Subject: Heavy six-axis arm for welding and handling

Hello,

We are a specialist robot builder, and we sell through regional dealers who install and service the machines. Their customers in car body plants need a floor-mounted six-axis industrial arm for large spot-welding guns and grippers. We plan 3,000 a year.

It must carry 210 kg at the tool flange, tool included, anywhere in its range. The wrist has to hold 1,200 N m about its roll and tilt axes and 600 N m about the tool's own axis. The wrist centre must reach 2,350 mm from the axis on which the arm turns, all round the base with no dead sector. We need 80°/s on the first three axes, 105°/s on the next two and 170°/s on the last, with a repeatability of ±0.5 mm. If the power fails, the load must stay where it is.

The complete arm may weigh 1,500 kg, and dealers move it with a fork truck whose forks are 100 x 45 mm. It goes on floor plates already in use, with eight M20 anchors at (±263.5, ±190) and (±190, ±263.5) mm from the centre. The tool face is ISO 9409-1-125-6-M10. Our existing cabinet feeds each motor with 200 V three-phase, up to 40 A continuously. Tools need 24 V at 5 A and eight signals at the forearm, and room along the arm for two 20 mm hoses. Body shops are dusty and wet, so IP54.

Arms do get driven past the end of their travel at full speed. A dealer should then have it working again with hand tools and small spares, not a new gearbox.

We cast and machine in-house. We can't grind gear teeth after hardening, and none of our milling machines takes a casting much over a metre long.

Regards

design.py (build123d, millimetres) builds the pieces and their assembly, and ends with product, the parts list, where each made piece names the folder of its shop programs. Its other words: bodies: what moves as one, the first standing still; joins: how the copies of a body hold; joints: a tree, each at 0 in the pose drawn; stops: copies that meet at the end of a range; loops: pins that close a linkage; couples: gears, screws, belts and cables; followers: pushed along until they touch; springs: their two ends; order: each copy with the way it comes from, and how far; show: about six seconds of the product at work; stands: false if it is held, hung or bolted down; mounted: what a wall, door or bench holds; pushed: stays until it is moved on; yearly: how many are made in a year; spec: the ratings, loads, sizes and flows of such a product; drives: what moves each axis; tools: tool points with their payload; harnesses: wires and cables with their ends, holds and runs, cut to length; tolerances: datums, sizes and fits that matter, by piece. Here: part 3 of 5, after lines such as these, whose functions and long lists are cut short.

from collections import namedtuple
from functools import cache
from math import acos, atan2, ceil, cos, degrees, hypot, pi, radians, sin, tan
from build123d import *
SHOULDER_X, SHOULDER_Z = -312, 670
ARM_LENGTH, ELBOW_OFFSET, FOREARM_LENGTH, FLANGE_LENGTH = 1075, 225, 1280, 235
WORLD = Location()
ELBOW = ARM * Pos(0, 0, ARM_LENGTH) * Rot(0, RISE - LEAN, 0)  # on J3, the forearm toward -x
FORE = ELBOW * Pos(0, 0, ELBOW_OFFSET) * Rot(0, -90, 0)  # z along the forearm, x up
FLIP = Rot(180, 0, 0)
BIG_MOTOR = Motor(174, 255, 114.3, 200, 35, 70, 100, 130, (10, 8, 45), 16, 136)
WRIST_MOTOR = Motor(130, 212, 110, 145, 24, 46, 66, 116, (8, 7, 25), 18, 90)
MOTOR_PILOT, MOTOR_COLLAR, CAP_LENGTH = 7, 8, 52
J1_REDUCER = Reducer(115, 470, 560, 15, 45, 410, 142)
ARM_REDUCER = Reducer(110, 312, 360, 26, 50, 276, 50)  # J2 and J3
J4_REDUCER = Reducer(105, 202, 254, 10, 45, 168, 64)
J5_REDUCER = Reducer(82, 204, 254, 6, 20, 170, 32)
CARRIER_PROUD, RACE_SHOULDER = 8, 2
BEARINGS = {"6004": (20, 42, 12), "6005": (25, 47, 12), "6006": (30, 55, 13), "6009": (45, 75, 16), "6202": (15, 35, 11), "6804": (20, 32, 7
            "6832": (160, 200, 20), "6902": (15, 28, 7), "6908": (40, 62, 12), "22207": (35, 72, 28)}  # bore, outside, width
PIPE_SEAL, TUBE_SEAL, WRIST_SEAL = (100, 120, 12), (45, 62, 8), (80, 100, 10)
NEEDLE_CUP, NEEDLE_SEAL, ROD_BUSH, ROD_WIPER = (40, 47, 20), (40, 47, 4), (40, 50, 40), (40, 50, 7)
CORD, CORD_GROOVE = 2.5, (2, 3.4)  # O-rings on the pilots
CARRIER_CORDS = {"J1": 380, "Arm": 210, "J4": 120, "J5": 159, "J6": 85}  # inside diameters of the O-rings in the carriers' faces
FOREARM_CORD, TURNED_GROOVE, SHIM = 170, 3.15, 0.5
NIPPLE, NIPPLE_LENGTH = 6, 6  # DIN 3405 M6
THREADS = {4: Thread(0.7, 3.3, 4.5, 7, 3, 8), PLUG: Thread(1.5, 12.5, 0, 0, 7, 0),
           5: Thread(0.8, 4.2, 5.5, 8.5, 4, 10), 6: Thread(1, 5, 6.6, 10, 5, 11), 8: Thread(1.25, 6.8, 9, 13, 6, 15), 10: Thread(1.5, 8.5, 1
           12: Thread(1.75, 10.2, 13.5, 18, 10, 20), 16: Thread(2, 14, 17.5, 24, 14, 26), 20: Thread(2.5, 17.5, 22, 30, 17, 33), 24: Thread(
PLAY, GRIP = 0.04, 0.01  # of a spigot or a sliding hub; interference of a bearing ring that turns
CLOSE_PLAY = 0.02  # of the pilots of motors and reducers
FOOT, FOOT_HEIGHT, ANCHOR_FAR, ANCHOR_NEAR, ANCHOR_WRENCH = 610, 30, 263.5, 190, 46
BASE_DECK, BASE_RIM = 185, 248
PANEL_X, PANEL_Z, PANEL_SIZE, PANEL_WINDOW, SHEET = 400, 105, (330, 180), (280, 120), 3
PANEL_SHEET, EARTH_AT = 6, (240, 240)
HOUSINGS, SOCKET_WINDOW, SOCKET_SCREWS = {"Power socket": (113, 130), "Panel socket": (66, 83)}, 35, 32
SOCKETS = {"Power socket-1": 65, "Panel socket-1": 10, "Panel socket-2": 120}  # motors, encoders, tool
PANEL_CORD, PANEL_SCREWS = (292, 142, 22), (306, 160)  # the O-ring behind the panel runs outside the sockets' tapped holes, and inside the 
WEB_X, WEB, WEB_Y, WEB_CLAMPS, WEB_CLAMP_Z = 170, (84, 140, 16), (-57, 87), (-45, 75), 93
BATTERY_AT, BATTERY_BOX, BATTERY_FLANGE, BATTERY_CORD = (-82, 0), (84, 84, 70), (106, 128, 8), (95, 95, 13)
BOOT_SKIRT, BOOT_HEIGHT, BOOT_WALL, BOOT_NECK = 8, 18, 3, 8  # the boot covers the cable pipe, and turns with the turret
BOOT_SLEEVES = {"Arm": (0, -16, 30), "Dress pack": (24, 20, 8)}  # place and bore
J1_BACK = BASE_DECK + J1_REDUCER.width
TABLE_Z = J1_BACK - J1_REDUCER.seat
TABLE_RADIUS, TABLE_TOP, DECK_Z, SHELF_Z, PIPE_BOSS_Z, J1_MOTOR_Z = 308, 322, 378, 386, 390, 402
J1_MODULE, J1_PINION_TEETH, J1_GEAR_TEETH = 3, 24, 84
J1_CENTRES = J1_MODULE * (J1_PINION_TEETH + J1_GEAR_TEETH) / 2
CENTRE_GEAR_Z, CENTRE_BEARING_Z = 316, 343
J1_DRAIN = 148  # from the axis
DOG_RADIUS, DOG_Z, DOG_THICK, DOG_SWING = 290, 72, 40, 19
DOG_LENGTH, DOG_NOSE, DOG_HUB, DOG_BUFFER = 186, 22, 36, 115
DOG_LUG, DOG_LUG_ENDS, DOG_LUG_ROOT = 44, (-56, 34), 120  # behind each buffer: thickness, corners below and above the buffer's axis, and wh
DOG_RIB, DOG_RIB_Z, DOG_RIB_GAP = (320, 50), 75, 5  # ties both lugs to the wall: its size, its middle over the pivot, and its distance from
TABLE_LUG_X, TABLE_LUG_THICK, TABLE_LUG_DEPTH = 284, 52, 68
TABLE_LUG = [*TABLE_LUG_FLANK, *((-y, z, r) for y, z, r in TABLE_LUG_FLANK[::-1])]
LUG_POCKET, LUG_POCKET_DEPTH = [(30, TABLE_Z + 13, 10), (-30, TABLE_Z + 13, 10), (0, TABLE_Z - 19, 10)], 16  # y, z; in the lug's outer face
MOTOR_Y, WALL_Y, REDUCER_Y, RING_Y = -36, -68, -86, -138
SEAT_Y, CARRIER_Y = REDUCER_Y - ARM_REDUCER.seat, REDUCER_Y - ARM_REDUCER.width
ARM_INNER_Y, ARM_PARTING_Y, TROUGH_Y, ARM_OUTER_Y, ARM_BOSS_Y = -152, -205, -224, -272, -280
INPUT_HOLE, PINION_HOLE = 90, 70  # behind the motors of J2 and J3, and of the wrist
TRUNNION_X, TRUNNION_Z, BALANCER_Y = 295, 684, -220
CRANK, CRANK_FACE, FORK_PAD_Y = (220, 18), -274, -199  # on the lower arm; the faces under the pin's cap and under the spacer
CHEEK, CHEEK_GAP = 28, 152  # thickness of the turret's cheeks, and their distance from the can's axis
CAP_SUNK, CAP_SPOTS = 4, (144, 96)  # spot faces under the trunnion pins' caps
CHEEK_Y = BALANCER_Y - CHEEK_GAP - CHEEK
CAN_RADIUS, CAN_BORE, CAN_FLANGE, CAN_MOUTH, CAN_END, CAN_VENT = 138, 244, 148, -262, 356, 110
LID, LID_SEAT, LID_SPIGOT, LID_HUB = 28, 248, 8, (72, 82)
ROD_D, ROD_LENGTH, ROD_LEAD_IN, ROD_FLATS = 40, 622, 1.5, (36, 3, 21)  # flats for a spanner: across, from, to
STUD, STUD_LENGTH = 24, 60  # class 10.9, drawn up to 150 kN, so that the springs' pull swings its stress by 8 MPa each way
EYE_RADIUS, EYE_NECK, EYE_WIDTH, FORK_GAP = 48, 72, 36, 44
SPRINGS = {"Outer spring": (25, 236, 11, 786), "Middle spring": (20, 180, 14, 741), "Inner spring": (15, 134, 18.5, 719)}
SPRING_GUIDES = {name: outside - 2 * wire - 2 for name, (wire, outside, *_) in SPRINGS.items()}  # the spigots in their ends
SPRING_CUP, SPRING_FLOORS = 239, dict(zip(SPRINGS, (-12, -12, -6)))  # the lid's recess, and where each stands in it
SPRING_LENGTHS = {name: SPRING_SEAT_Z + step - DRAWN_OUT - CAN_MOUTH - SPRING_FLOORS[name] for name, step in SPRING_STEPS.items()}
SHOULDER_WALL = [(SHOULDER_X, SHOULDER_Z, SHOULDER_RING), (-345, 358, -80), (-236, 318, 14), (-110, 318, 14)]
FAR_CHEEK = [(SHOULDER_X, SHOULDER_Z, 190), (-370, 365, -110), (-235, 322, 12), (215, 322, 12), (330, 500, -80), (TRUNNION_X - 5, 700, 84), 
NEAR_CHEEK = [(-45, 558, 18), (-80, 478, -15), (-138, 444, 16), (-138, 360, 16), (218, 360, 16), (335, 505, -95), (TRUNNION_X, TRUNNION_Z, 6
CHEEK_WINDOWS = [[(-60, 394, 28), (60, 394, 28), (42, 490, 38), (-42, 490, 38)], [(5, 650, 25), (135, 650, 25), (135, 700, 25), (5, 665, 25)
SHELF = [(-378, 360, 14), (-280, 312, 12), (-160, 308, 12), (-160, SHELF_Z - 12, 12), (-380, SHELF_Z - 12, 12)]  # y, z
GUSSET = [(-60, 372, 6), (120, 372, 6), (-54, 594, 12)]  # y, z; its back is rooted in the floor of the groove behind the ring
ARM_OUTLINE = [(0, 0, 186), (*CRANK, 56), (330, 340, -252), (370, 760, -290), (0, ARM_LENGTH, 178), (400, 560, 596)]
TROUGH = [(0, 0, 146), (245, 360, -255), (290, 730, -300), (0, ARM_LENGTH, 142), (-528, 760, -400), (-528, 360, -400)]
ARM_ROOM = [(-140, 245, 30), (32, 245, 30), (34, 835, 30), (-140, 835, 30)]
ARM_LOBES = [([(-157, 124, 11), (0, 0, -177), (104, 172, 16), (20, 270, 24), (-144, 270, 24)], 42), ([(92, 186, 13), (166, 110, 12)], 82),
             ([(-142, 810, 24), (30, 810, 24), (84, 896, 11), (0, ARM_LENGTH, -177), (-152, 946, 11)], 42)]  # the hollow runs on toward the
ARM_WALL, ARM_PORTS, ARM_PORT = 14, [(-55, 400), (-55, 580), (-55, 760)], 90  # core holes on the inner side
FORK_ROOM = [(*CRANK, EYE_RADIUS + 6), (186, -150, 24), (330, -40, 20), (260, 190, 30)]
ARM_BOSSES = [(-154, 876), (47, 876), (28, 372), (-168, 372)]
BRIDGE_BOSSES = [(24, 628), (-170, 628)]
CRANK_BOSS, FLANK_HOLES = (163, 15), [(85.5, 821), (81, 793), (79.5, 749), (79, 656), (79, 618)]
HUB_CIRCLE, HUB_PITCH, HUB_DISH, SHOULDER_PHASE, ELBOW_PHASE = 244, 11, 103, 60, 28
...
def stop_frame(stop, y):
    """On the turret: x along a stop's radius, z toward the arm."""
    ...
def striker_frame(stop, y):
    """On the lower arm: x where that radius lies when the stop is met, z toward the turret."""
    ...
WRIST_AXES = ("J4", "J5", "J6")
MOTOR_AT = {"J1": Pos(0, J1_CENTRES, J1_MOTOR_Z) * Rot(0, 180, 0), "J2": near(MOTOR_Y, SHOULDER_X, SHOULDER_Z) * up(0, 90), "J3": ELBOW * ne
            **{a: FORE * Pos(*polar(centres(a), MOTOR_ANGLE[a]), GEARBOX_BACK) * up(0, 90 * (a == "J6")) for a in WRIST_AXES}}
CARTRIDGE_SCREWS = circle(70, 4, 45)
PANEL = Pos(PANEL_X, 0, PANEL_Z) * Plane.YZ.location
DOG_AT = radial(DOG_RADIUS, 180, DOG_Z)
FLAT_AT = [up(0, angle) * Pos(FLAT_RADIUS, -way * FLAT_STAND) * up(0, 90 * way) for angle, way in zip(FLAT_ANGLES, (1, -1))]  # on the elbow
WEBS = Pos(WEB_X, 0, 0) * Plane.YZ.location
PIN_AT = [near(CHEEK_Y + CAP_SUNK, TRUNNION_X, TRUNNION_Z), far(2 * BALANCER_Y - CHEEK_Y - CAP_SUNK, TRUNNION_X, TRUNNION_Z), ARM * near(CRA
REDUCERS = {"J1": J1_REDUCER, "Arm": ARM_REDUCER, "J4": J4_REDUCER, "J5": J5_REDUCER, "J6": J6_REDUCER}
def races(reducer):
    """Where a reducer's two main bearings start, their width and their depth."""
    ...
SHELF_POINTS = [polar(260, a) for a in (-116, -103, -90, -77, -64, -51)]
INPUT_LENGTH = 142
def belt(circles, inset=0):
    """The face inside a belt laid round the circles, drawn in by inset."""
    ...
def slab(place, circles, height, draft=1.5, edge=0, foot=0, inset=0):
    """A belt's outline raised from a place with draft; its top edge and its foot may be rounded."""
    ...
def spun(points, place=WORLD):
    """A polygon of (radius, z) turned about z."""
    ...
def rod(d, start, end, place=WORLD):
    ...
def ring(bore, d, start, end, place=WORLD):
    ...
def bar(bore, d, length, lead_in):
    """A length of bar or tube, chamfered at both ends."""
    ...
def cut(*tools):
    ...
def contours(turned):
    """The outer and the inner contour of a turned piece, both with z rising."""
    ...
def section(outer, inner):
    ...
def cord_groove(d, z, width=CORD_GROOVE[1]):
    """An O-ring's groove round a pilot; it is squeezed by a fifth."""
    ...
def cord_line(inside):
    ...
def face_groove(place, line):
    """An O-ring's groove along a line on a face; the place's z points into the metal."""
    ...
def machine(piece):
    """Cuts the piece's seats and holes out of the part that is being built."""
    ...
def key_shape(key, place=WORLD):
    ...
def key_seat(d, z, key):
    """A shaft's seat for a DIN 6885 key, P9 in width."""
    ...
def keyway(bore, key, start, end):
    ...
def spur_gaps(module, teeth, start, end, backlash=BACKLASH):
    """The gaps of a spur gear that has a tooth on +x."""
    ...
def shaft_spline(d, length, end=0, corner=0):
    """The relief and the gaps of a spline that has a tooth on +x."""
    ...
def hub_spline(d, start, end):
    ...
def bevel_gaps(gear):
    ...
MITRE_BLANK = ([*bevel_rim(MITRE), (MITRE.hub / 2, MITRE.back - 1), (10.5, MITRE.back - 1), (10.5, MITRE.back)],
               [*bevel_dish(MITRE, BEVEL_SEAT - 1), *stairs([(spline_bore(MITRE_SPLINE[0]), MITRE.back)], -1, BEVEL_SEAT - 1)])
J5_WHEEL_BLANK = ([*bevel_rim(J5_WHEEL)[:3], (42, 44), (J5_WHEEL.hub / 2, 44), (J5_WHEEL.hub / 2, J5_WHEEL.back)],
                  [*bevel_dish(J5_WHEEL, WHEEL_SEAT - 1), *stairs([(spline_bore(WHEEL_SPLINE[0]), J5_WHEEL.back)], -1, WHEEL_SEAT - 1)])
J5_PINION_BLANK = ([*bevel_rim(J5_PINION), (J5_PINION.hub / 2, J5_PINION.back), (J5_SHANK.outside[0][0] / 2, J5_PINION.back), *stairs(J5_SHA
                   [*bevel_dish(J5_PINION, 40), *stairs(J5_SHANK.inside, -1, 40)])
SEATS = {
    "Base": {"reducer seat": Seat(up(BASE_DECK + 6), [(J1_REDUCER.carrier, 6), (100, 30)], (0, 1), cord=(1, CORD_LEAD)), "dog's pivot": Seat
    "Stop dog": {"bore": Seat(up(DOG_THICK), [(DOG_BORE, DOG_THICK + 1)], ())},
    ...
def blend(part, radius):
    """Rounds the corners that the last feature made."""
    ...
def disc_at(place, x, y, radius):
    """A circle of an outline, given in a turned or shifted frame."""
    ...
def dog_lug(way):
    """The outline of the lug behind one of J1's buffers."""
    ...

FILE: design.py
@cache
def base_casting():
    with BuildPart() as part:
        add(slab(WORLD, oblong(FOOT, FOOT, 60), FOOT_HEIGHT, 2, 5))
        add(spun([(0, 10), (288, 10), (268, 170, 200), (264, BASE_RIM, 6), (246, BASE_RIM, 6), (243, BASE_DECK + 2, 4), (222, BASE_DECK + 2), (220, BASE_DECK + 6), (0, BASE_DECK + 6)]))
        blend(part, 8)
        add(slab(PANEL * up(-200), oblong(PANEL_SIZE[0] + 11, 2 * PANEL_Z - 16, 22), 200) - rod(500, 100, 300))  # connector box
        add(slab(DOG_AT * up(-24), [(0, 0, DOG_HUB + 4)], 24, 6, 2))
        root, inside = DOG_AT * up(-DOG_LUG_ROOT), rod(510, 0, BASE_RIM)
        for way in (1, -1):  # a groove in each lug's back lets an anchor's socket wrench by
            add(slab(root, dog_lug(way), DOG_LUG_ROOT + DOG_THICK + 4, 0, 3) - inside - rod(ANCHOR_WRENCH, 0, BASE_RIM, Pos(-ANCHOR_FAR, way * ANCHOR_NEAR)))
        add(slab(root, oblong(*DOG_RIB, 5, 0, DOG_RIB_Z), DOG_LUG_ROOT - DOG_RIB_GAP, 0, 3) - inside)
        blend(part, 4)
        cut(spun([(0, 0), (264, 0), (246, 163, 20), (200, 163, 6), (192, 144, 6), (148, 144, 6), (140, 163, 6), (0, 163)]))
        cut(slab(PANEL * FLIP, oblong(*PANEL_WINDOW, 16), 215, 0.5))
        add(slab(DOG_AT * up(-24) * FLIP, [(0, 0, DOG_HUB)], 48, 6, 8))
        add([slab(WEBS * up(-WEB[2]), oblong(*WEB[:2], 8, y, PANEL_Z + 2), WEB[2], 0, 2, 2) for y in WEB_Y])
    return part.part


def make_base():
    with BuildPart() as part:
        add(base_casting())
        cut(face_groove(PANEL * FLIP, oblong(*PANEL_CORD)))
        machine("Base")
    return part.part


@cache
def turret_casting():
    with BuildPart() as part:
        add(spun([(0, TABLE_Z), (TABLE_RADIUS, TABLE_Z), (TABLE_RADIUS - 2, TABLE_TOP, 8), (241, TABLE_TOP, 5), (238, DECK_Z, 14), (84, DECK_Z, 5), (80, PIPE_BOSS_Z), (0, PIPE_BOSS_Z)]))
        add(slab(Pos(-150, 0, 0) * Plane.YZ.location, SHELF, 378, 0, 8, 8))
        for x, y in SHELF_POINTS:  # wells for the screws, with ribs between them
            cut(slab(up(TABLE_TOP + 1), [(x, y, 19), (x, -286, 19)], 70, -1, 0, 4), slab(up(356), [(x, -270, 17), (x, -334, 17)], 40, -1, 0, 6))
        add(slab(near(WALL_Y), SHOULDER_WALL, 28, 1.5, 5, 6, 4))
        add(slab(near(WALL_Y - 8), SHOULDER_WALL[:1], WALL_Y - RING_Y - 8, 1.5, 6))
        add(slab(near(WALL_Y + CHEEK), FAR_CHEEK, CHEEK, 0, 0, 8) - [slab(near(WALL_Y + CHEEK + 1), window, CHEEK + 2, 2) for window in CHEEK_WINDOWS])
        cut(spun([(146, 1), (150, -20, 6), (212, -20, 6), (218, 1)], far(WALL_Y + CHEEK, SHOULDER_X, SHOULDER_Z)))  # evens out the wall behind the ring
        add(slab(near(CHEEK_Y + CHEEK), NEAR_CHEEK, CHEEK, 2, 8, 4))
        for x in (-215, -125):
            add(slab(Pos(x, 0, 0) * Plane.YZ.location, GUSSET, 20, 0, 5, 5))
        add(slab(far(WALL_Y, SHOULDER_X, SHOULDER_Z), oblong(184, 184, 20), MOTOR_Y - WALL_Y))
        add(slab(Pos(0, J1_CENTRES, TABLE_TOP - 4), oblong(184, 180, 20), J1_MOTOR_Z - TABLE_TOP + 4))
        add(slab(stop_frame(BACK_STOP, WALL_Y + 2), BACK_LUG_ROOT, 22, 1.5, 4))  # ties the lug to the ring
        add(slab(stop_frame(BACK_STOP, WALL_Y), BACK_LUG, WALL_Y - RING_Y - 2, 0, 2))
        add(slab(stop_frame(FORWARD_STOP, WALL_Y - 12), FORWARD_LUG, WALL_Y - RING_Y - 13, 0))
        add(slab(near(CHEEK_Y + 1), oblong(82, 72, 5, 192, 592), 3, 10))  # pad for the rating plate
        add(slab(near(CHEEK_Y + 1), [(72, 560, 17), (118, 560, 17)], 3, 10, 1))
        add(slab(near(CHEEK_Y + 16, TRUNNION_X, TRUNNION_Z) * radial(54, 50), oblong(26, 18, 6), 18, 5, 2))
        cut(*(slab(near(CHEEK_Y + 10), oblong(30, 18, 3, x, 388), 10, -5) for x in (6, 65)))
        add(slab(radial(TABLE_LUG_X, 0), TABLE_LUG, TABLE_LUG_THICK, 0, 3))  # strikes J1's dog
        cut(slab(radial(TABLE_LUG_X + TABLE_LUG_THICK - LUG_POCKET_DEPTH, 0), LUG_POCKET, LUG_POCKET_DEPTH + 1, -5, 0, 5))  # evens out its root, which the table's rim feeds
        add([slab(up(TABLE_TOP - 12), oblong(40, 90, 4, x, POCKET_PLATE_Y - 45), 88, 0, 3) for x in (-POCKET_BOSS_X, POCKET_BOSS_X)])
        cut(spun([(0, TABLE_Z), (216, TABLE_Z), (214, CENTRE_BEARING_Z), (209, CENTRE_BEARING_Z + 5), (54, CENTRE_BEARING_Z + 5), (54, PIPE_BOSS_Z), (0, PIPE_BOSS_Z)]))  # J1 gear room
        cut(rod(100, TABLE_TOP, J1_MOTOR_Z, Pos(0, J1_CENTRES)), rod(INPUT_HOLE, 0, 60, near(MOTOR_Y, SHOULDER_X, SHOULDER_Z)))
    return part.part


def make_turret():
    with BuildPart() as part:
        add(turret_casting())
        cut(*(rod(d, 0, CAP_SUNK + 3, place) for d, place in zip(CAP_SPOTS, PIN_AT)))
        machine("Turret")
    return part.part


ARM_BUFFER_LUG = oblong(46, 86, 4, BACK_STOP.radius, -POST_LENGTH - 43)


def arm_stop_lug(stop, outline, root, across=0):
    """A lug on the arm's inner face, with draft; it has its outline at the buffer's height."""
    return slab(striker_frame(stop, root) * Pos(0, across), outline, stop.y + BUFFER_D / 2 - 1 - root, LUG_DRAFT, 1, inset=(root - stop.y) * tan(radians(LUG_DRAFT)))


def arm_stop_rib():
    """The rib's outline, seen from the elbow: each of its flat ends meets a buffer just past the end of J3's range."""
    return [disc_at(up(0, end - angle + way * OVERRUN), FLAT_RADIUS + way * side * 13, way * (FLAT_BUFFER / 2 + 4), 5.5)
            for angle, end, way in zip(FLAT_ANGLES, (J3_FOLDED, J3_OPEN), (-1, 1)) for side in (-1, 1)]


@cache
def arm_skin():
    with BuildPart() as part:
        add(slab(near(ARM_PARTING_Y), ARM_OUTLINE, ARM_PARTING_Y - ARM_OUTER_Y, 5, 16))
        cut(slab(near(TROUGH_Y), TROUGH, 60, -6, 0, 8))
        fillet(part.faces().sort_by(Axis.Y)[0].inner_wires()[0].edges(), 6)
        add(slab(far(ARM_PARTING_Y), [(x, -z, r) for x, z, r in ARM_OUTLINE[::-1]], ARM_INNER_Y - ARM_PARTING_Y, 2, 8))
        for z in (0, ARM_LENGTH):
            cut(slab(near(TROUGH_Y + 8, 0, z), [(0, 0, HUB_DISH - 5)], 9, -30, 0, 5))
            cut(slab(far(CARRIER_Y + 6, 0, z), [(0, 0, ARM_REDUCER.body / 2 + 5)], 40, -2, 0, 3))  # skirt over the reducer
        add([slab(near(ARM_OUTER_Y + 14), [(*boss, 17)], 14 + ARM_OUTER_Y - ARM_BOSS_Y, 6, 2) for boss in ARM_BOSSES + BRIDGE_BOSSES])
        add([slab(near(TROUGH_Y + 1), [(*boss, 18.5)], TROUGH_Y - ARM_OUTER_Y - 12) for boss in ARM_BOSSES[:2]])  # these two stand on the trough's edge, and run down its wall
        add([arm_stop_lug(BACK_STOP, ARM_BUFFER_LUG, ARM_INNER_Y - 10), arm_stop_lug(FORWARD_STOP, CRANK_LUG, ARM_PARTING_Y, BUFFER_HEIGHT - FORWARD_STOP.setback - CUP_LEAD)])
        add(slab(far(ARM_PARTING_Y, 0, ARM_LENGTH), arm_stop_rib(), ARM_INNER_Y + FLAT_THICK - ARM_PARTING_Y, 1.5, 1))
        add(slab(near(ARM_PARTING_Y, 0, ARM_LENGTH), [(x, -z, r) for x, z, r in arm_stop_rib()[::-1]], 8, 20))
        add([slab(near(CRANK_FACE + 17), [boss], 17, 4) for boss in ((*CRANK, 49), (*CRANK_BOSS, 12))])
    return part.part


@cache
def arm_room():
    """The hollow between the hubs, which follows the trough."""
    with BuildPart() as part:
        add(slab(near(ARM_INNER_Y - ARM_WALL), ARM_ROOM, ARM_INNER_Y - ARM_OUTER_Y - 2 * ARM_WALL - 6, 2, 6, 8))
        cut(slab(near(TROUGH_Y + ARM_WALL), TROUGH, 70, -6, 0, 14, -ARM_WALL) + slab(near(TROUGH_Y + ARM_WALL), oblong(130, 900, 5, -140, 540), 70, 0))
        for outline, depth in ARM_LOBES:
            add(slab(near(ARM_INNER_Y - ARM_WALL), outline, depth, 1, 5, 5))
        add([slab(far(ARM_INNER_Y - ARM_WALL - 2, *port), [(0, 0, ARM_PORT / 2)], 56, 2) for port in ARM_PORTS])
        cut(slab(striker_frame(BACK_STOP, TROUGH_Y), ARM_BUFFER_LUG, ARM_INNER_Y - TROUGH_Y, 0))  # a post under the back stop's lug ties both walls
    return part.part


def fork_room():
    """The slot in which the balancer's eye and rod swing; a pad on its inner wall is faced for the spacer."""
    wall = near(BALANCER_Y + FORK_GAP / 2)
    return slab(wall, FORK_ROOM, FORK_GAP, 0, 3, 3) - slab(wall, [(*CRANK, 21.8)], 3.5, 10)


def make_lower_arm():
    with BuildPart() as part:
        add(arm_skin())
        cut(arm_room(), fork_room())
        machine("Lower arm")
    return part.part


WRIST_MOTOR_PAD, J3_MOTOR_PAD = (120, 120, 8), (168, 168, 14)  # faced square to the motors' seats
ELBOW_STOP_BOSS = [disc_at(place, -2, side * (FLAT_FOOT / 2 - 2), 2) for place in FLAT_AT for side in (-1, 1)]  # between the feet of J3's buffers


@cache
def elbow_casting():
    gearbox = ELBOW.inverse() * FORE * up(GEARBOX_BACK)
    with BuildPart() as part:
        add(slab(near(WALL_Y), ELBOW_WALL, WALL_Y - RING_Y, 1, 6, 8))
        add(slab(gearbox * up(3), GEARBOX, GEARBOX_FRONT - GEARBOX_BACK - 3, 0, 4, 3, 1))
        add([slab(ELBOW.inverse() * MOTOR_AT[a], oblong(*WRIST_MOTOR_PAD), 12, 0) for a in WRIST_AXES])
        add(slab(far(WALL_Y - 2), oblong(*J3_MOTOR_PAD), MOTOR_Y - WALL_Y + 2))
        add(slab(near(WALL_Y - 12) * up(0, 9), oblong(64, 50, 6, 0, -207), 52, 2, 4, 4))  # lug for an optional stop
        add(slab(Pos(-178, 0, 0) * Plane.YZ.location, [(-76, -60, 6), (44, 100, 6), (-76, 130, 6)], 20, 0, 4, 4))  # rib under the gearbox
        cut(slab(gearbox * up(26), [(x * 0.78, y * 0.78, min(r, 112) - 4) if r > 100 else (x * 0.8, y * 0.8, r) for x, y, r in GEARBOX], 108, 0, 8, 8))
        cut(slab(near(-40), [(-210, 134, 14), (-168, 134, 14), (-134, 176, 14), (-134, 215, 14), (-210, 215, 14)], 70, 2, 8))  # a bay of the gear room evens out the wall
        cut(slab(near(RING_Y + 26), oblong(70, 98, 16, -246, 69), 30, -3, 0, 8), slab(far(WALL_Y - NOSE_RECESS), oblong(100, 240, 16, -236, 22), 21, -3, 0, 8))  # the nose is a web
        cut(rod(INPUT_HOLE, 0, 60, near(MOTOR_Y)))
    return part.part


def make_elbow_housing():
    with BuildPart() as part:
        add(elbow_casting())
        add(slab(near(RING_Y), ELBOW_STOP_BOSS, FLAT_THICK, 0))
        cut(face_groove(SEATS["Elbow housing"]["forearm seat"].place * FLIP, cord_line(FOREARM_CORD)))
        machine("Elbow housing")
    return part.part


@cache
def forearm_skin():
    spigot = (GEARBOX_MOUTH - PLAY) / 2
    with BuildPart() as part:
        add(spun([(0, GEARBOX_FRONT - FOREARM_SPIGOT), (spigot, GEARBOX_FRONT - FOREARM_SPIGOT), (spigot, GEARBOX_FRONT), *FOREARM_SKIN, (0, J4_SEAT)]))
        add([slab(radial(FOREARM_PAD_X - 22, 0, z), [(0, 0, 24)], 22, 20, 3) for z in FOREARM_PADS])
        add([slab(far(66, 0, z), [(0, 0, 22)], PLATE_Y - 66, 8) for z in PLATE_BOSSES])
    return part.part


def forearm_room(beyond=0):
    start, end = GEARBOX_FRONT - FOREARM_SPIGOT - beyond, J4_SEAT + beyond
    return spun([(0, end), (FOREARM_ROOM[0][0], end), *FOREARM_ROOM, (FOREARM_ROOM[-1][0], start), (0, start)])


def make_forearm():
    with BuildPart() as part:
        add(forearm_skin())
        cut(forearm_room(), ring(ROOT_LAND, 260, 0, 6, up(GEARBOX_FRONT + ROOT_FLANGE)))
        machine("Forearm")
    return part.part


@cache
def wrist_casting():
    with BuildPart() as part:
        add(slab(up(WRIST_ROOT - 5), [(0, 0, WRIST_FLANGE)], WRIST_FLANGE_THICK + 7, 1.5, 3))
        add(slab(up(WRIST_ROOT), oblong(*NECK, 34), -WRIST_ROOT, 0))
        blend(part, 8)
        add(spun([(0, CARTRIDGE_Y), (41, CARTRIDGE_Y), (42, -64), (HEAD_RADIUS, -64, 12), (HEAD_RADIUS + 1, 26, 8), (WRIST_FLANGE, 28, 6), (WRIST_FLANGE, J5_FACE + 4), (0, J5_FACE + 4)], far(0)))
        blend(part, 6)
        cut(spun([(0, -40), (HEAD_ROOM - 4, -40, 12), (HEAD_ROOM, 20), (HEAD_ROOM, J5_FACE + 4), (0, J5_FACE + 4)], far(0)))
        cut(rod(NECK_CORE - 3, WRIST_ROOT - 5, -20), rod(NECK_CORE, WRIST_ROOT + 64, -20))  # narrower where the cartridge's pilot is bored
    return part.part


def make_wrist_body():
    with BuildPart() as part:
        add(wrist_casting())
        cut(ring(WRIST_LAND, 260, 0, 6, up(WRIST_ROOT + WRIST_FLANGE_THICK)))
        machine("Wrist body")
    return part.part


@cache
def tilting_casting():
    with BuildPart() as part:
        add(slab(near(J5_RING_TO - 2), BRIDGE, 250, 0))
        add(slab(WORLD, [(64, -82, 42), (66, 86, 40), (-66, 86, 40), (-64, -82, 42)], J6_SEAT, 0), mode=Mode.INTERSECT)
        cut(slab(far(20), [(0, 0, J5_REDUCER.body / 2 + 3)], J5_RING_FROM - 20, 0, 0, 6))
        add(slab(near(J5_RING_TO), [(0, 0, J5_RING), (62, 136, 24), (-62, 136, 24)], J5_RING_TO - J5_RING_FROM, 1.5, 6))
        add(slab(near(CASE_Y), GEAR_CASE, CASE_Y - CASE_RIM_Y, 0, 0, 10))
        add([slab(far(CASE_Y - 1, x, CROSS_Z + z), [(0, 0, CARTRIDGE_BOSS[0] / 2)], CARTRIDGE_BOSS[1], 3, 3) for x, z in CARTRIDGE_SCREWS if z < 0])
        cut(slab(near(CASE_FLOOR_Y), GEAR_ROOM, 40, -1, inset=3))
        cut(slab(near(-8, 0, CROSS_Z), [(0, 0, 31.5)], 33, 0, 0, 4), slab(up(CROSS_Z + 4), [(0, 0, 33)], 60, 0, 0, 10))  # room of the outer mitre pair
    return part.part


def make_tilting_housing():
    with BuildPart() as part:
        add(tilting_casting())
        cut(slab(near(CASE_FLOOR_Y - 1), GEAR_ROOM, 40, 0))  # the wall is milled, so that the cover's O-ring has its full land
        machine("Tilting housing")
    return part.part


def gear_cover_casting():
    with BuildPart() as part:
        add(slab(WORLD, GEAR_CASE, COVER, 3, 2))
        add(slab(Pos(0, CROSS_Z / 2, 0) * FLIP, [(0, 0, IDLER_BOSS / 2)], IDLER_BOSS_Y - CASE_RIM_Y, 0))
    return part.part


def make_gear_cover():
    with BuildPart() as part:
        add(gear_cover_casting())
        cut(face_groove(WORLD, COVER_CORD))
        machine("Gear cover")
    return part.part


def j5_cover_casting():
    return spun([(0, 10), (88, 10), (96, 0), (J5_RING, 0), (J5_RING - 1, 14, 2), (104, 14, 6), (90, 22, 12), (0, 22)])


def make_j5_cover():
    with BuildPart() as part:
        add(j5_cover_casting())
        machine("J5 cover")
    return part.part


@cache
def can_skin():
    with BuildPart() as part:
        add(spun([(0, CAN_MOUTH), (CAN_FLANGE, CAN_MOUTH), (CAN_FLANGE, CAN_MOUTH + 36, 20), (CAN_RADIUS, CAN_MOUTH + 58, 30), (CAN_RADIUS, CAN_END - 6, 26),
                  (96, CAN_END - 3), (93, CAN_END), (0, CAN_END)]))
        add([slab(side(0) * up(CAN_RADIUS - 14), [(0, 0, 44)], CAN_FLANGE - CAN_RADIUS + 14, 15) for side in (near, far)])
        add(slab(near(0, 114, 78), [(0, 0, 23.5)], 112, 2, 6))  # lifting boss
    return part.part


def can_room(beyond=0):
    return spun([(0, CAN_MOUTH - beyond), (CAN_BORE / 2, CAN_MOUTH - beyond), (CAN_BORE / 2, CAN_END - 22, 14), (CAN_VENT / 2, CAN_END - 20), (CAN_VENT / 2, CAN_END + beyond), (0, CAN_END + beyond)])


def make_balancer_can():
    with BuildPart() as part:
        add(can_skin())
        cut(can_room())
        machine("Balancer can")
    return part.part


def lid_casting():
    spigot, cup, (hub, height) = (LID_SEAT - PLAY) / 2, SPRING_CUP / 2, LID_HUB
    (_, middle, inner), (_, floor, step) = (d / 2 for d in SPRING_GUIDES.values()), SPRING_FLOORS.values()
    return spun([(0, -LID), (CAN_FLANGE - 1, -LID, 2), (CAN_FLANGE, floor), (CAN_FLANGE - 0.3, 0), (spigot, 0), (spigot, LID_SPIGOT), (cup + 0.5, LID_SPIGOT), (cup, floor),
                 (middle, floor), (middle - 0.5, step), (inner, step), (inner - 0.5, 4, 1), (hub / 2, 4, 2), (hub / 2 - 3, height, 2), (0, height)])


def make_balancer_lid():
    with BuildPart() as part:
        add(lid_casting())
        machine("Balancer lid")
    return part.part


# ================================================================ turned and milled pieces
def turned_piece(piece, turned, *features):
    with BuildPart() as part:
        revolve(section(*contours(turned)), Axis.Z)
        for tools in features:
            cut(*tools)
        machine(piece)
    return part.part


def make_cable_pipe():
    return turned_piece("Cable pipe", CABLE_PIPE, [cord_groove(100, PIPE_CORD_Z, TURNED_GROOVE)])

def make_tool_flange():
    return turned_piece("Tool flange", TOOL_FLANGE, [slab(up(TOOL_FLANGE.outside[0][1]), DOWEL_SLOT, DOWEL_SLOT_DEPTH, 0)])


def make_trunnion_pin():
    return turned_piece("Trunnion pin", TRUNNION_PIN)


def make_crank_pin():
    return turned_piece("Crank pin", CRANK_PIN)


def make_pin_spacer():
    return turned_piece("Pin spacer", PIN_SPACER)


def make_spring_seat():
    return turned_piece("Spring seat", SPRING_SEAT)


def spring_sleeve_contours():
    """Its free end is a cone, which the coils ride up."""
    ((d, length),), (outer, inner) = SPRING_SLEEVE.outside, contours(SPRING_SLEEVE)
    return [*outer[:2], (d / 2, length - 20), (d / 2 - 8, length)], inner


def make_spring_sleeve():
    with BuildPart() as part:
        revolve(section(*spring_sleeve_contours()), Axis.Z)
    return part.part


def make_stop_buffer():
    return turned_piece("Stop buffer", STOP_BUFFER)


def make_back_buffer():
    return turned_piece("Back buffer", BACK_BUFFER)


def make_dog_pin():
    return turned_piece("Dog pin", DOG_PIN)


def make_pinion_cartridge():
    return turned_piece("Pinion cartridge", PINION_CARTRIDGE)


def make_cross_cartridge():
    return turned_piece("Cross cartridge", CROSS_CARTRIDGE, [cord_groove(60, CROSS_CORD_Z, TURNED_GROOVE)])


def make_seal_carrier():
    """Keeps the wrist's grease out of the forearm."""
    return turned_piece("Seal carrier", SEAL_CARRIER, [cord_groove(J4_REDUCER.body, SEAL_CORD_Z, TURNED_GROOVE)])


def make_idler_pin():
    return turned_piece("Idler pin", IDLER_PIN)


def make_centre_gear():
    return turned_piece("Centre gear", CENTRE_GEAR, spur_gaps(J1_MODULE, J1_GEAR_TEETH, 0, CENTRE_GEAR.outside[0][1]))


def make_idler_gear():
    return turned_piece("Idler gear", IDLER, spur_gaps(WRIST_MODULE, SPUR_TEETH, 0, IDLER.outside[0][1]))


def motor_pinion(piece, turned, module, teeth, motor):
    (_, start), (_, end) = turned.outside
    return turned_piece(piece, turned, spur_gaps(module, teeth, start, end), [keyway(motor.shaft, motor.key, 0, turned.inside[0][1])])


def make_j1_pinion():
    return motor_pinion("J1 pinion", J1_PINION, J1_MODULE, J1_PINION_TEETH, BIG_MOTOR)


def make_j4_pinion():
    return motor_pinion("J4 pinion", PINIONS["J4"], WRIST_MODULE, PINION_TEETH["J4"], WRIST_MOTOR)


def make_j5_pinion():
    return motor_pinion("J5 pinion", PINIONS["J5"], WRIST_MODULE, PINION_TEETH["J5"], WRIST_MOTOR)


def make_j6_pinion():
    return motor_pinion("J6 pinion", PINIONS["J6"], WRIST_MODULE, PINION_TEETH["J6"], WRIST_MOTOR)


def gear_rim(axis):
    """Where a shaft gear's teeth start and end."""
    end = GEARS[axis].outside[-3][1]
    return end - 20, end


def shaft_gear(axis):
    turned = GEARS[axis]
    return turned_piece(f"{axis} gear", turned, spur_gaps(WRIST_MODULE, GEAR_TEETH[axis], *gear_rim(axis)), hub_spline(DRIVE_SHAFTS[axis][0], 0, turned.inside[-2][1]))


def make_j4_gear():
    return shaft_gear("J4")


def make_j5_gear():
    return shaft_gear("J5")


def make_j6_gear():
    return shaft_gear("J6")


def drive_shaft(axis):
    (d, bore, start, end), (rear, front) = DRIVE_SHAFTS[axis], DRIVE_SPLINES[axis]
    with BuildPart() as part:
        add(bar(bore, d, end - start, LEAD_IN))
        for tools in (*shaft_spline(d, rear, 0, RELIEF_CORNER), *shaft_spline(d, front, end - start, RELIEF_CORNER)):
            cut(*tools)
    return part.part


def make_j4_drive_shaft():
    return drive_shaft("J4")


def make_j5_drive_shaft():
    return drive_shaft("J5")


def make_j6_drive_shaft():
    return drive_shaft("J6")


def coupling(axis):
    (_, start), (_, end) = COUPLINGS[axis].inside
    return turned_piece(f"{axis} coupling", COUPLINGS[axis], hub_spline(DRIVE_SHAFTS[axis][0], start, end))


def make_j5_coupling():
    return coupling("J5")


def make_j6_coupling():
    return coupling("J6")


def make_j6_stub_shaft():
    return turned_piece("J6 stub shaft", J6_STUB, *shaft_spline(*MITRE_SPLINE), *shaft_spline(*STUB_SPLINE, J6_STUB.outside[-1][1]))


def make_cross_shaft_gear():
    (_, start), (_, end) = CROSS_SHAFT.outside[-2:]
    return turned_piece("Cross shaft gear", CROSS_SHAFT, spur_gaps(WRIST_MODULE, SPUR_TEETH, start, end), *shaft_spline(*MITRE_SPLINE))


def make_bearing_spacer():
    return turned_piece("Bearing spacer", BEARING_SPACER)


def bevel_gear(gear, blank, *features):
    with BuildPart() as part:
        revolve(section(*blank), Axis.Z)
        cut(*bevel_gaps(gear))
        cut(*features)
    return part.part


def make_mitre_gear():
    return bevel_gear(MITRE, MITRE_BLANK, *hub_spline(MITRE_SPLINE[0], 0, MITRE.back))


def make_j5_bevel_wheel():
    return bevel_gear(J5_WHEEL, J5_WHEEL_BLANK, *hub_spline(WHEEL_SPLINE[0], 0, J5_WHEEL.back))


def make_j5_bevel_pinion():
    return bevel_gear(J5_PINION, J5_PINION_BLANK, ring(CIRCLIP[0], 42, CIRCLIP[1], CIRCLIP[1] + CIRCLIP[2]))


def make_balancer_rod():
    across, start, end = ROD_FLATS
    with BuildPart() as part:
        add(bar(0, ROD_D, ROD_LENGTH, ROD_LEAD_IN))
        cut(*(slab(radial(across / 2, a, (start + end) / 2), oblong(ROD_D, end - start, 1), 5, 0) for a in (0, 180)))
        machine("Balancer rod")
    return part.part


def plate(piece, circles, thickness, *windows):
    with BuildPart() as part:
        with BuildSketch():
            add(belt(circles))
            for window in windows:
                add(belt(window), mode=Mode.SUBTRACT)
        extrude(amount=thickness)
        machine(piece)
    return part.part


def eye_forging():
    half = slab(up(EYE_WIDTH / 2), [(0, 0, EYE_RADIUS), (20, EYE_NECK - 4, 7), (-20, EYE_NECK - 4, 7)], EYE_WIDTH / 2, 5, 2)
    return half + half.mirror(Plane.XY.offset(EYE_WIDTH / 2))


def make_rod_eye():
    with BuildPart() as part:
        add(eye_forging())
        split(bisect_by=Plane.XZ.offset(-EYE_NECK))
        machine("Rod eye")
    return part.part


def sleeve(bore, d, length):
    with BuildPart() as part:
        with BuildSketch():
            Circle(d / 2)
            if bore:
                Circle(bore / 2, mode=Mode.SUBTRACT)
        extrude(amount=length)
    return part.part


def spring_tube(piece):
    wire, outside, *_ = SPRINGS[piece]
    return sleeve(outside - 2 * wire, outside, SPRING_LENGTHS[piece])


def make_outer_spring():
    return spring_tube("Outer spring")


def make_middle_spring():
    return spring_tube("Middle spring")


def make_inner_spring():
    return spring_tube("Inner spring")


def make_stop_pad():
    with BuildPart() as part:
        add(slab(WORLD, oblong(*STOP_PAD[:2], 6), STOP_PAD[2] - SHEET, 3, 2))
        machine("Stop pad")
    return part.part


def make_stop_dog():
    """It leans on whichever buffer it was last tipped to."""
    with BuildPart() as part:
        with BuildSketch() as outline:
            Circle(DOG_HUB)
            add(belt([(0, 0, DOG_NOSE), (0, DOG_LENGTH, DOG_NOSE)]))
            fillet(outline.vertices().filter_by_position(Axis.Y, 1, DOG_HUB), 20)
        extrude(amount=DOG_THICK)
        machine("Stop dog")
    return part.part


def make_stop_block():
    with BuildPart() as part:
        with BuildSketch():
            Rectangle(*STOP_BLOCK[:2])
        extrude(amount=STOP_BLOCK[2])
        machine("Stop block")
    return part.part


def make_elbow_buffer():
    return plate("Elbow buffer", [(2, 2 - FLAT_FOOT / 2, 2), (FLAT_STAND, 0, FLAT_BUFFER / 2), (2, FLAT_FOOT / 2 - 2, 2)], FLAT_THICK, [(FLAT_STAND, 0, FLAT_BORE / 2)])


def boot_skin():
    r = PIPE_SEAL[1] / 2
    with BuildPart() as part:
        add(spun([(0, -BOOT_SKIRT), (r - 1, -BOOT_SKIRT), (r + 0.3, 2 - BOOT_SKIRT), (r + 0.3, 0), (r + 6, 0), (r + 6, BOOT_WALL, 2), (r - 2, BOOT_WALL, 1), (r - 3, BOOT_HEIGHT, 6), (0, BOOT_HEIGHT)]))
        add([slab(up(BOOT_HEIGHT), [(x, y, bore / 2 + BOOT_WALL)], BOOT_NECK, 10) for x, y, bore in BOOT_SLEEVES.values()])
    return part.part


def make_pipe_boot():
    """Pressed in over the pipe's seal."""
    r = PIPE_SEAL[1] / 2 - 2 - BOOT_WALL
    with BuildPart() as part:
        add(boot_skin())
        cut(spun([(0, -BOOT_SKIRT), (r, -BOOT_SKIRT), (r - 1, BOOT_HEIGHT - BOOT_WALL, 3), (0, BOOT_HEIGHT - BOOT_WALL)]))
        cut(*(rod(bore, 0, BOOT_HEIGHT + BOOT_NECK, Pos(x, y)) for x, y, bore in BOOT_SLEEVES.values()))
    return part.part


def make_stop_plate():
    return plate("Stop plate", oblong(*STOP_PAD[:2], 6), SHEET)


def make_pinion_shim():
    """The shims come in steps of 0.05, and set the bevel gears' backlash."""
    return plate("Pinion shim", [(0, 0, 52)], SHIM, [(0, 0, 38.2)])


def make_cross_shim():
    return plate("Cross shim", [(0, 0, 39.7)], SHIM, [(0, 0, 30.2)])


POCKET_FACE = radial(POCKET[0] / 2, 0, POCKET_LENGTH / 2) * up(0, 90)


def make_fork_pocket():
    """A length of box section; the key reaches its screws through the window in the outer wall."""
    width, height, wall = POCKET
    with BuildPart() as part:
        add(plate("Fork pocket", oblong(width, height, POCKET_CORNER), POCKET_LENGTH, oblong(width - 2 * wall, height - 2 * wall, POCKET_CORNER - wall)))
        cut(slab(POCKET_FACE * FLIP, oblong(*POCKET_WINDOW), wall, 0))
    return part.part


# ================================================================ sheet metal
def make_connector_panel():
    windows = [oblong(SOCKET_WINDOW, HOUSINGS[copy[:-2]][0], 2, x) for copy, x in SOCKETS.items()]
    return plate("Connector panel", oblong(*PANEL_SIZE, 14), PANEL_SHEET, *windows, oblong(BATTERY_BOX[0] + 1, BATTERY_BOX[1] + 1, 8, *BATTERY_AT))


def make_arm_cover():
    return plate("Arm cover", oblong(*ARM_COVER, 5), SHEET)


def make_balancer_cover():
    return plate("Balancer cover", [(0, 0, 92)], SHEET)


def make_bridge_plate():
    return plate("Bridge plate", oblong(*BRIDGE_PLATE[:2], 4), BRIDGE_PLATE[2])


def make_harness_plate():
    return plate("Harness plate", oblong(*HARNESS_PLATE[:2], 8), HARNESS_PLATE[2])


def make_pocket_plate():
    """Carries the far pair of fork pockets."""
    end, foot = FAR_POCKET_X + POCKET_LENGTH / 2 - 10, POCKET_BOSS_X + 10
    return plate("Pocket plate", [(end, -26, 10), (end, 26, 10), (-end, 26, 10), (-end, -26, 10), (-foot, -102, 10), (foot, -102, 10)], POCKET_PLATE)


def make_junction_plate():
    return plate("Junction plate", oblong(*JUNCTION_PLATE[:2], 8), JUNCTION_PLATE[2])


# A bent strip: the corners (x, y) of its middle line on a plane, its thickness, its width along the plane's normal, and its bends' inner radius.
Strip = namedtuple("Strip", "plane line thickness width radius")
SADDLE_SIDE, SADDLE_TOP = (LINER + SHEET) / 2, LINER + SHEET / 2
RING_KNEE = Vector(-RING_SHEET / 2 * tan(radians(45 - RING_LEAN / 2)), RING_SHEET / 2)
STRIPS = {
    "Saddle clamp": Strip(Plane.XZ.offset(-LINER_LENGTH / 2), [(-SADDLE_SIDE - SADDLE_FOOT, SHEET / 2), (-SADDLE_SIDE, SHEET / 2), (-SADDLE_SIDE, SADDLE_TOP),
                                                               (SADDLE_SIDE, SADDLE_TOP), (SADDLE_SIDE, SHEET / 2), (SADDLE_SIDE + SADDLE_FOOT, SHEET / 2)], SHEET, LINER_LENGTH, SHEET),
    "Harness bracket": Strip(Plane.YZ.offset(-50), [(-78, BRACKET / 2), (-33, BRACKET / 2), (-33, HARNESS_STAND - BRACKET / 2), (23, HARNESS_STAND - BRACKET / 2)], BRACKET, 100, BRACKET),
    "Ring bracket": Strip(Plane.YZ.offset(-36), [(-96, RING_SHEET / 2), RING_KNEE, RING_KNEE + polar(RING_STAND + 40, 90 - RING_LEAN)], RING_SHEET, 72, 1.5 * RING_SHEET),
}


def bent_strip(piece):
    strip = STRIPS[piece]
    with BuildPart() as part:
        with BuildSketch(strip.plane):
            with BuildLine():
                FilletPolyline(strip.line, radius=strip.radius + strip.thickness / 2)
            trace(line_width=strip.thickness)
        extrude(amount=strip.width, dir=strip.plane.z_dir)
        machine(piece)
    return part.part


def make_saddle_clamp():
    return bent_strip("Saddle clamp")


def make_harness_bracket():
    return bent_strip("Harness bracket")


def make_ring_bracket():
    return bent_strip("Ring bracket")


# ================================================================ bought parts
PILOTS = {"Pipe": 100, "Cartridge": 60, "Main motor": BIG_MOTOR.pilot, "Wrist motor": WRIST_MOTOR.pilot, **{f"{name} reducer": r.body for name, r in REDUCERS.items()}}
O_RINGS = {**{name: pilot - 2 * CORD_GROOVE[0] for name, pilot in PILOTS.items()}, "Forearm": FOREARM_CORD, **{f"{name} carrier": d for name, d in CARRIER_CORDS.items()}}
LAID_CORDS = {"Cover": COVER_CORD, "Panel": oblong(*PANEL_CORD), "Battery": oblong(*BATTERY_CORD)}


def make_o_ring(name):
    with BuildPart() as part:
        Torus((O_RINGS[name] + CORD) / 2, CORD / 2)
    return part.part


def make_laid_o_ring(name):
    line = belt(LAID_CORDS[name]).outer_wire()
    with BuildPart() as part:
        with BuildSketch(Plane(line @ 0, z_dir=line % 0)):
            Circle(CORD / 2)
        sweep(path=line)
    return part.part


def make_pipe_grommet():
    r = CABLE_PIPE.inside[0][0] / 2
    with BuildPart() as part:
        add(spun([(r - 2, -14), (r + 0.4, -14), (r + 0.4, 0), (r + 4.5, 0), (r + 4.5, 5, 2), (r - 2, 5, 4)]))
    return part.part


def make_reducer_case(name):
    r = REDUCERS[name]
    starts, width, depth = races(r)
    with BuildPart() as part:
        nose = r.flange - 8 if r is J4_REDUCER else r.body - PLAY
        revolve(section(*contours(Turned([(r.body - CLOSE_PLAY, r.seat), (r.flange, r.top), (nose, r.width - CARRIER_PROUD)], [(r.carrier + 1, r.width - CARRIER_PROUD)]))), Axis.Z)
        cut(*(rod(r.carrier + 2 * depth, z, z + width) for z in starts), cord_groove(r.body, r.seat / 2))
        machine(f"{name} reducer case")
    return part.part


def make_main_bearing(name):
    r = REDUCERS[name]
    _, width, depth = races(r)
    return sleeve(r.carrier - 2 * RACE_SHOULDER + 0.1, r.carrier + 2 * depth, width)


def make_reducer_carrier(name):
    """The two halves of the carrier with the two cycloid discs between them; lobes and pins aren't drawn."""
    r = REDUCERS[name]
    (rear, front), width, _ = races(r)
    with BuildPart() as part:
        revolve(section(*contours(Turned([(r.carrier - PLAY, r.width)], [(r.bore, r.width)]))), Axis.Z)
        cut(ring(r.carrier - 2 * RACE_SHOULDER, r.carrier, rear - PLAY, front + width + PLAY))  # its shoulders clamp the main bearings against the case
        cut(*(ring(0.7 * r.carrier + 0.3 * r.bore, r.carrier, share * r.width, share * r.width + 1) for share in (0.28, 0.43, 0.58) if r in (ARM_REDUCER, J4_REDUCER)),
            ring(r.carrier - 6, r.carrier, 0.28 * r.width, 0.58 * r.width))
        cut(face_groove(up(r.width) * FLIP, cord_line(CARRIER_CORDS[name])))
        if r is ARM_REDUCER:
            cut(rod(170, r.width - 3, r.width))  # the recess in its face leads from the hub's grease plug to the bore
        if r is J1_REDUCER:
            cut(rod(2 * J1_DRAIN + 12, r.width - 4, r.width))  # and this one from the bore to the base's drain
        if name in WRIST_AXES:
            cut(rod(r.bore + 10.2, r.width / 2 - 6.05, r.width / 2 + 6.05))  # the input's own bearing
        machine(f"{name} reducer carrier")
    return part.part


def make_j1_reducer_input():
    with BuildPart() as part:
        add(ring(108, 140 - PLAY, J1_BACK - CENTRE_GEAR_Z - CENTRE_GEAR.inside[0][1], 95))
        machine("J1 reducer input")
    return part.part


def make_arm_reducer_input():
    with BuildPart() as part:
        add(spun([(BIG_MOTOR.shaft / 2, MOTOR_COLLAR), (24, MOTOR_COLLAR), (24, 90), (16, 98), (16, INPUT_LENGTH), (0, INPUT_LENGTH), (0, BIG_MOTOR.reach), (BIG_MOTOR.shaft / 2, BIG_MOTOR.reach)]))
        cut(keyway(BIG_MOTOR.shaft, BIG_MOTOR.key, 0, BIG_MOTOR.reach))
        machine("Arm reducer input")
    return part.part


def make_j4_reducer_input():
    d, middle = DRIVE_SHAFTS["J4"][0], J4_REDUCER.width / 2
    with BuildPart() as part:
        add([rod(J4_REDUCER.bore - 0.2, 4, 90), rod(J4_REDUCER.bore + 10, middle - 5.5, middle + 6)])
        cut(rod(spline_bore(d), 4, 90), rod(d + PLAY, 4, 20))
        cut(*hub_spline(d, 20, 90))
    return part.part


def input_shaft(piece, d, start, shoulder, middle):
    """The splined input of the J5 or J6 reducer, measured from its bevel gear's apex."""
    with BuildPart() as part:
        add([rod(d - PLAY, start, shoulder), rod(J5_REDUCER.bore - 0.2, shoulder, middle + 25), rod(J5_REDUCER.bore + 10, middle - 6, middle + 6)])
        for tools in shaft_spline(d, shoulder - start - SPLINES[d][1]):
            cut(*(up(start) * tool for tool in tools))
        machine(piece)
    return part.part


def motor_sockets(motor):
    """The mouths of the power (M40 or M23) and encoder (M12) sockets, z outward: straight on the main motors, angled forward on the wrist's."""
    side = motor.square / 2
    if motor is BIG_MOTOR:
        return [Pos(side + 22, y, 30 - motor.length) * Rot(0, 90, 0) for y in (-14, 26)]
    return [Pos(side + 16, y, 50 - motor.length) for y in (18, -12)]


def make_motor_stator(name, motor):
    with BuildPart() as part:
        add(slab(up(-motor.flange), oblong(motor.square, motor.square, 10), motor.flange, 0))
        with BuildSketch(Plane.XY.offset(-motor.length)) as frame:
            Rectangle(motor.square - 1, motor.square - 1)
            Rectangle(motor.circle - 0.15 * motor.square, motor.circle - 0.15 * motor.square, rotation=45, mode=Mode.INTERSECT)
            fillet(frame.vertices(), 8)
        extrude(amount=motor.length - motor.flange)
        add(rod(motor.pilot - CLOSE_PLAY, 0, MOTOR_PILOT))
        for mouth, d in zip(motor_sockets(motor), (40 if motor is BIG_MOTOR else 26, 16)):
            add(rod(d, 0, -40 if motor is WRIST_MOTOR else -24, mouth))
            if motor is WRIST_MOTOR:
                add(slab(mouth * up(-40), oblong(18, d - 2, 2, -10), 24, 0))
        cut(cord_groove(motor.pilot, MOTOR_PILOT / 2), rod(motor.shaft + 5.1, MOTOR_PILOT, -motor.length))
        cut(rod(motor.rotor + 2, -28, 68 - motor.length), rod(motor.brake, 54 - motor.length, 12 - motor.length))  # air gap, and the brake's room
        machine(f"{name} motor stator")
    return part.part


def make_motor_rotor(name, motor):
    with BuildPart() as part:
        add([rod(motor.shaft + 5, MOTOR_COLLAR, -motor.length), rod(motor.rotor, -32, 72 - motor.length), rod(motor.shaft, 0, motor.reach), rod(12, 0, -motor.length - 20)])
        cut(key_seat(motor.shaft, (MOTOR_COLLAR + motor.reach) / 2, motor.key))
        machine(f"{name} motor rotor")
    return part.part


def make_motor_brake(motor):
    with BuildPart() as part:
        add(ring(motor.shaft + 6, motor.brake, 12 - motor.length, 54 - motor.length))
    return part.part


def make_motor_encoder(motor):
    """The pulse coder, with its round board on top."""
    with BuildPart() as part:
        add(spun([(22, 0), (36, 0), (36, 26), (10, 26), (10, 30), (38, 30), (38, 32), (0, 32), (0, 22), (6.5, 22), (6.5, 2), (22, 2)], up(-motor.length) * FLIP))
    return part.part


def make_motor_cap(motor):
    r, back = motor.cap / 2, up(-motor.length) * FLIP
    with BuildPart() as part:
        add(spun([(0, 0), (r, 0), (r - 1, 24, 5), (r - 10, 27, 3), (r - 13, CAP_LENGTH, 9), (0, CAP_LENGTH)], back))
        add([slab(back, [(*spot, 8)], 34, 3, 3) for spot in circle(2 * r - 12, 4, 45)])
        cut(spun([(0, 0), (r - 16, 0), (r - 17, CAP_LENGTH - 4, 6), (0, CAP_LENGTH - 4)], back))
    return part.part


def make_bearing_ring(size, outer):
    bore, d, width = BEARINGS[size]
    race, ball = bore + 0.32 * (d - bore), min(0.15 * (d - bore), 0.3 * width)
    with BuildPart() as part:
        with BuildSketch(Plane.XZ):
            start, end = (race + 0.6, d) if outer else (bore - GRIP * (size in ("6006", "6009")), race)
            with Locations(((start + end) / 4, width / 2)):
                Rectangle((end - start) / 2, width)
            with Locations(((race + 0.6) / 2 + 0.3 * ball, width / 2)):  # the row of balls goes with the outer ring
                Circle(ball + 0.04 * (not outer), mode=Mode.ADD if outer else Mode.SUBTRACT)
        revolve(axis=Axis.Z)
    return part.part


def make_lip_seal(bore, d, width):
    """Open toward the grease at +z; its rubber jacket is 0.3 over size."""
    with BuildPart() as part:
        add(spun([(bore / 2 + 1, 0), (d / 2 + 0.15, 0), (d / 2 + 0.15, width), (d / 2 - 2, width), (d / 2 - 2, 2), (bore / 2 + 3, 2), (bore / 2 + 3, width - 1), (bore / 2, width - 1), (bore / 2, width - 3)]))
    return part.part


def make_slim_seal(bore, d, width):
    """Its lip points outward, to +z: it keeps dirt out and lets spent grease pass."""
    with BuildPart() as part:
        add(spun([(bore / 2 + 1, 0), (d / 2 + 0.15, 0), (d / 2 + 0.15, width), (d / 2 - 1.2, width), (d / 2 - 1.2, 1.5), (bore / 2 + 1.8, 1.5), (bore / 2 + 0.8, width), (bore / 2 - 0.1, width)]))
    return part.part


def make_needle_cup():
    bore, d, width = NEEDLE_CUP
    with BuildPart() as part:
        add(rod(d, 0, width))
        cut(rod(bore, 1.5, width))
    return part.part


def make_grease_nipple():
    with BuildPart() as part:
        with BuildSketch():
            RegularPolygon(3.5, 6, major_radius=False)
        extrude(amount=3)
        add(rod(NIPPLE, 0, -NIPPLE_LENGTH))
        cut(spun([(0, -NIPPLE_LENGTH), (1, -NIPPLE_LENGTH), (1, 1.5), (2.5, 3), (0, 3)]))
    return part.part


def make_key(key):
    with BuildPart() as part:
        add(key_shape(key))
    return part.part


def socket_screw(d, length, head, height, key):
    with BuildPart() as part:
        add(rod(d, 0, -length))
        if height:
            add(spun([(0, 0), (head / 2, 0), (head / 2, 0.9 * height), (head / 2 - 0.1 * height, height), (0, height)]))
        with BuildSketch(Plane.XY.offset(height)):
            RegularPolygon(key / 2, 6, major_radius=False)
        extrude(amount=-0.55 * d, mode=Mode.SUBTRACT)
    return part.part


def make_screw(size, length):
    return socket_screw(size, length, THREADS[size].head, size, THREADS[size].key)


def make_button_screw():
    """ISO 7380 M6 x 10."""
    with BuildPart() as part:
        add(spun([(0, -10), (3, -10), (3, 0), (5.25, 0), (5.25, 3.3, 2.8), (0, 3.3)]))
        with BuildSketch(Plane.XY.offset(3.3)):
            RegularPolygon(2, 6, major_radius=False)
        extrude(amount=-2.1, mode=Mode.SUBTRACT)
    return part.part


def make_buffer_cap():
    r = BUFFER_BORE / 2
    with BuildPart() as part:
        add(spun([(0, 0), (r - 4, 0), (r - 4, -10), (r - 0.5, -10), (r + 0.3, -8), (r + 0.3, 0), (BUFFER_D / 2, 0), (BUFFER_D / 2, BUFFER_CAP, 2), (0, BUFFER_CAP)]))
    return part.part


def make_circlip():
    with BuildPart() as part:
        add(ring(CIRCLIP[0], 46, 0, 1.75))
        cut(keyway(50, (6, 6), 0, 2))
    return part.part


def make_rod_stud():
    with BuildPart() as part:
        add(rod(STUD, 0, -STUD_LENGTH))
    return part.part

def make_port_cap():
    r = ARM_PORT / 2
    with BuildPart() as part:
        add(spun([(0, 0), (r - 4, 0), (r - 4, -20), (r - 1, -20), (r + 1.5, -15.5), (r + 0.5, -15), (r + 0.3, 0), (r + 7, 0), (r + 6, 2), (0, 2)]))
    return part.part


def make_liner(piece):
    with BuildPart() as part:
        add(slab(near(LINER_LENGTH / 2), oblong(LINER, LINER, SHEET, 0, LINER / 2), LINER_LENGTH, 0))
        for y in (-LINER_LENGTH / 2, LINER_LENGTH / 2 + 2):  # lips on both sides of the clamp
            add(slab(near(y), oblong(LINER + 4, LINER + 2, SHEET, 0, LINER / 2 + 1), 2, 0))
        cut(rod(LINERS[piece][0], -LINER_LENGTH, LINER_LENGTH, near(0, 0, LINER / 2)))
    return part.part
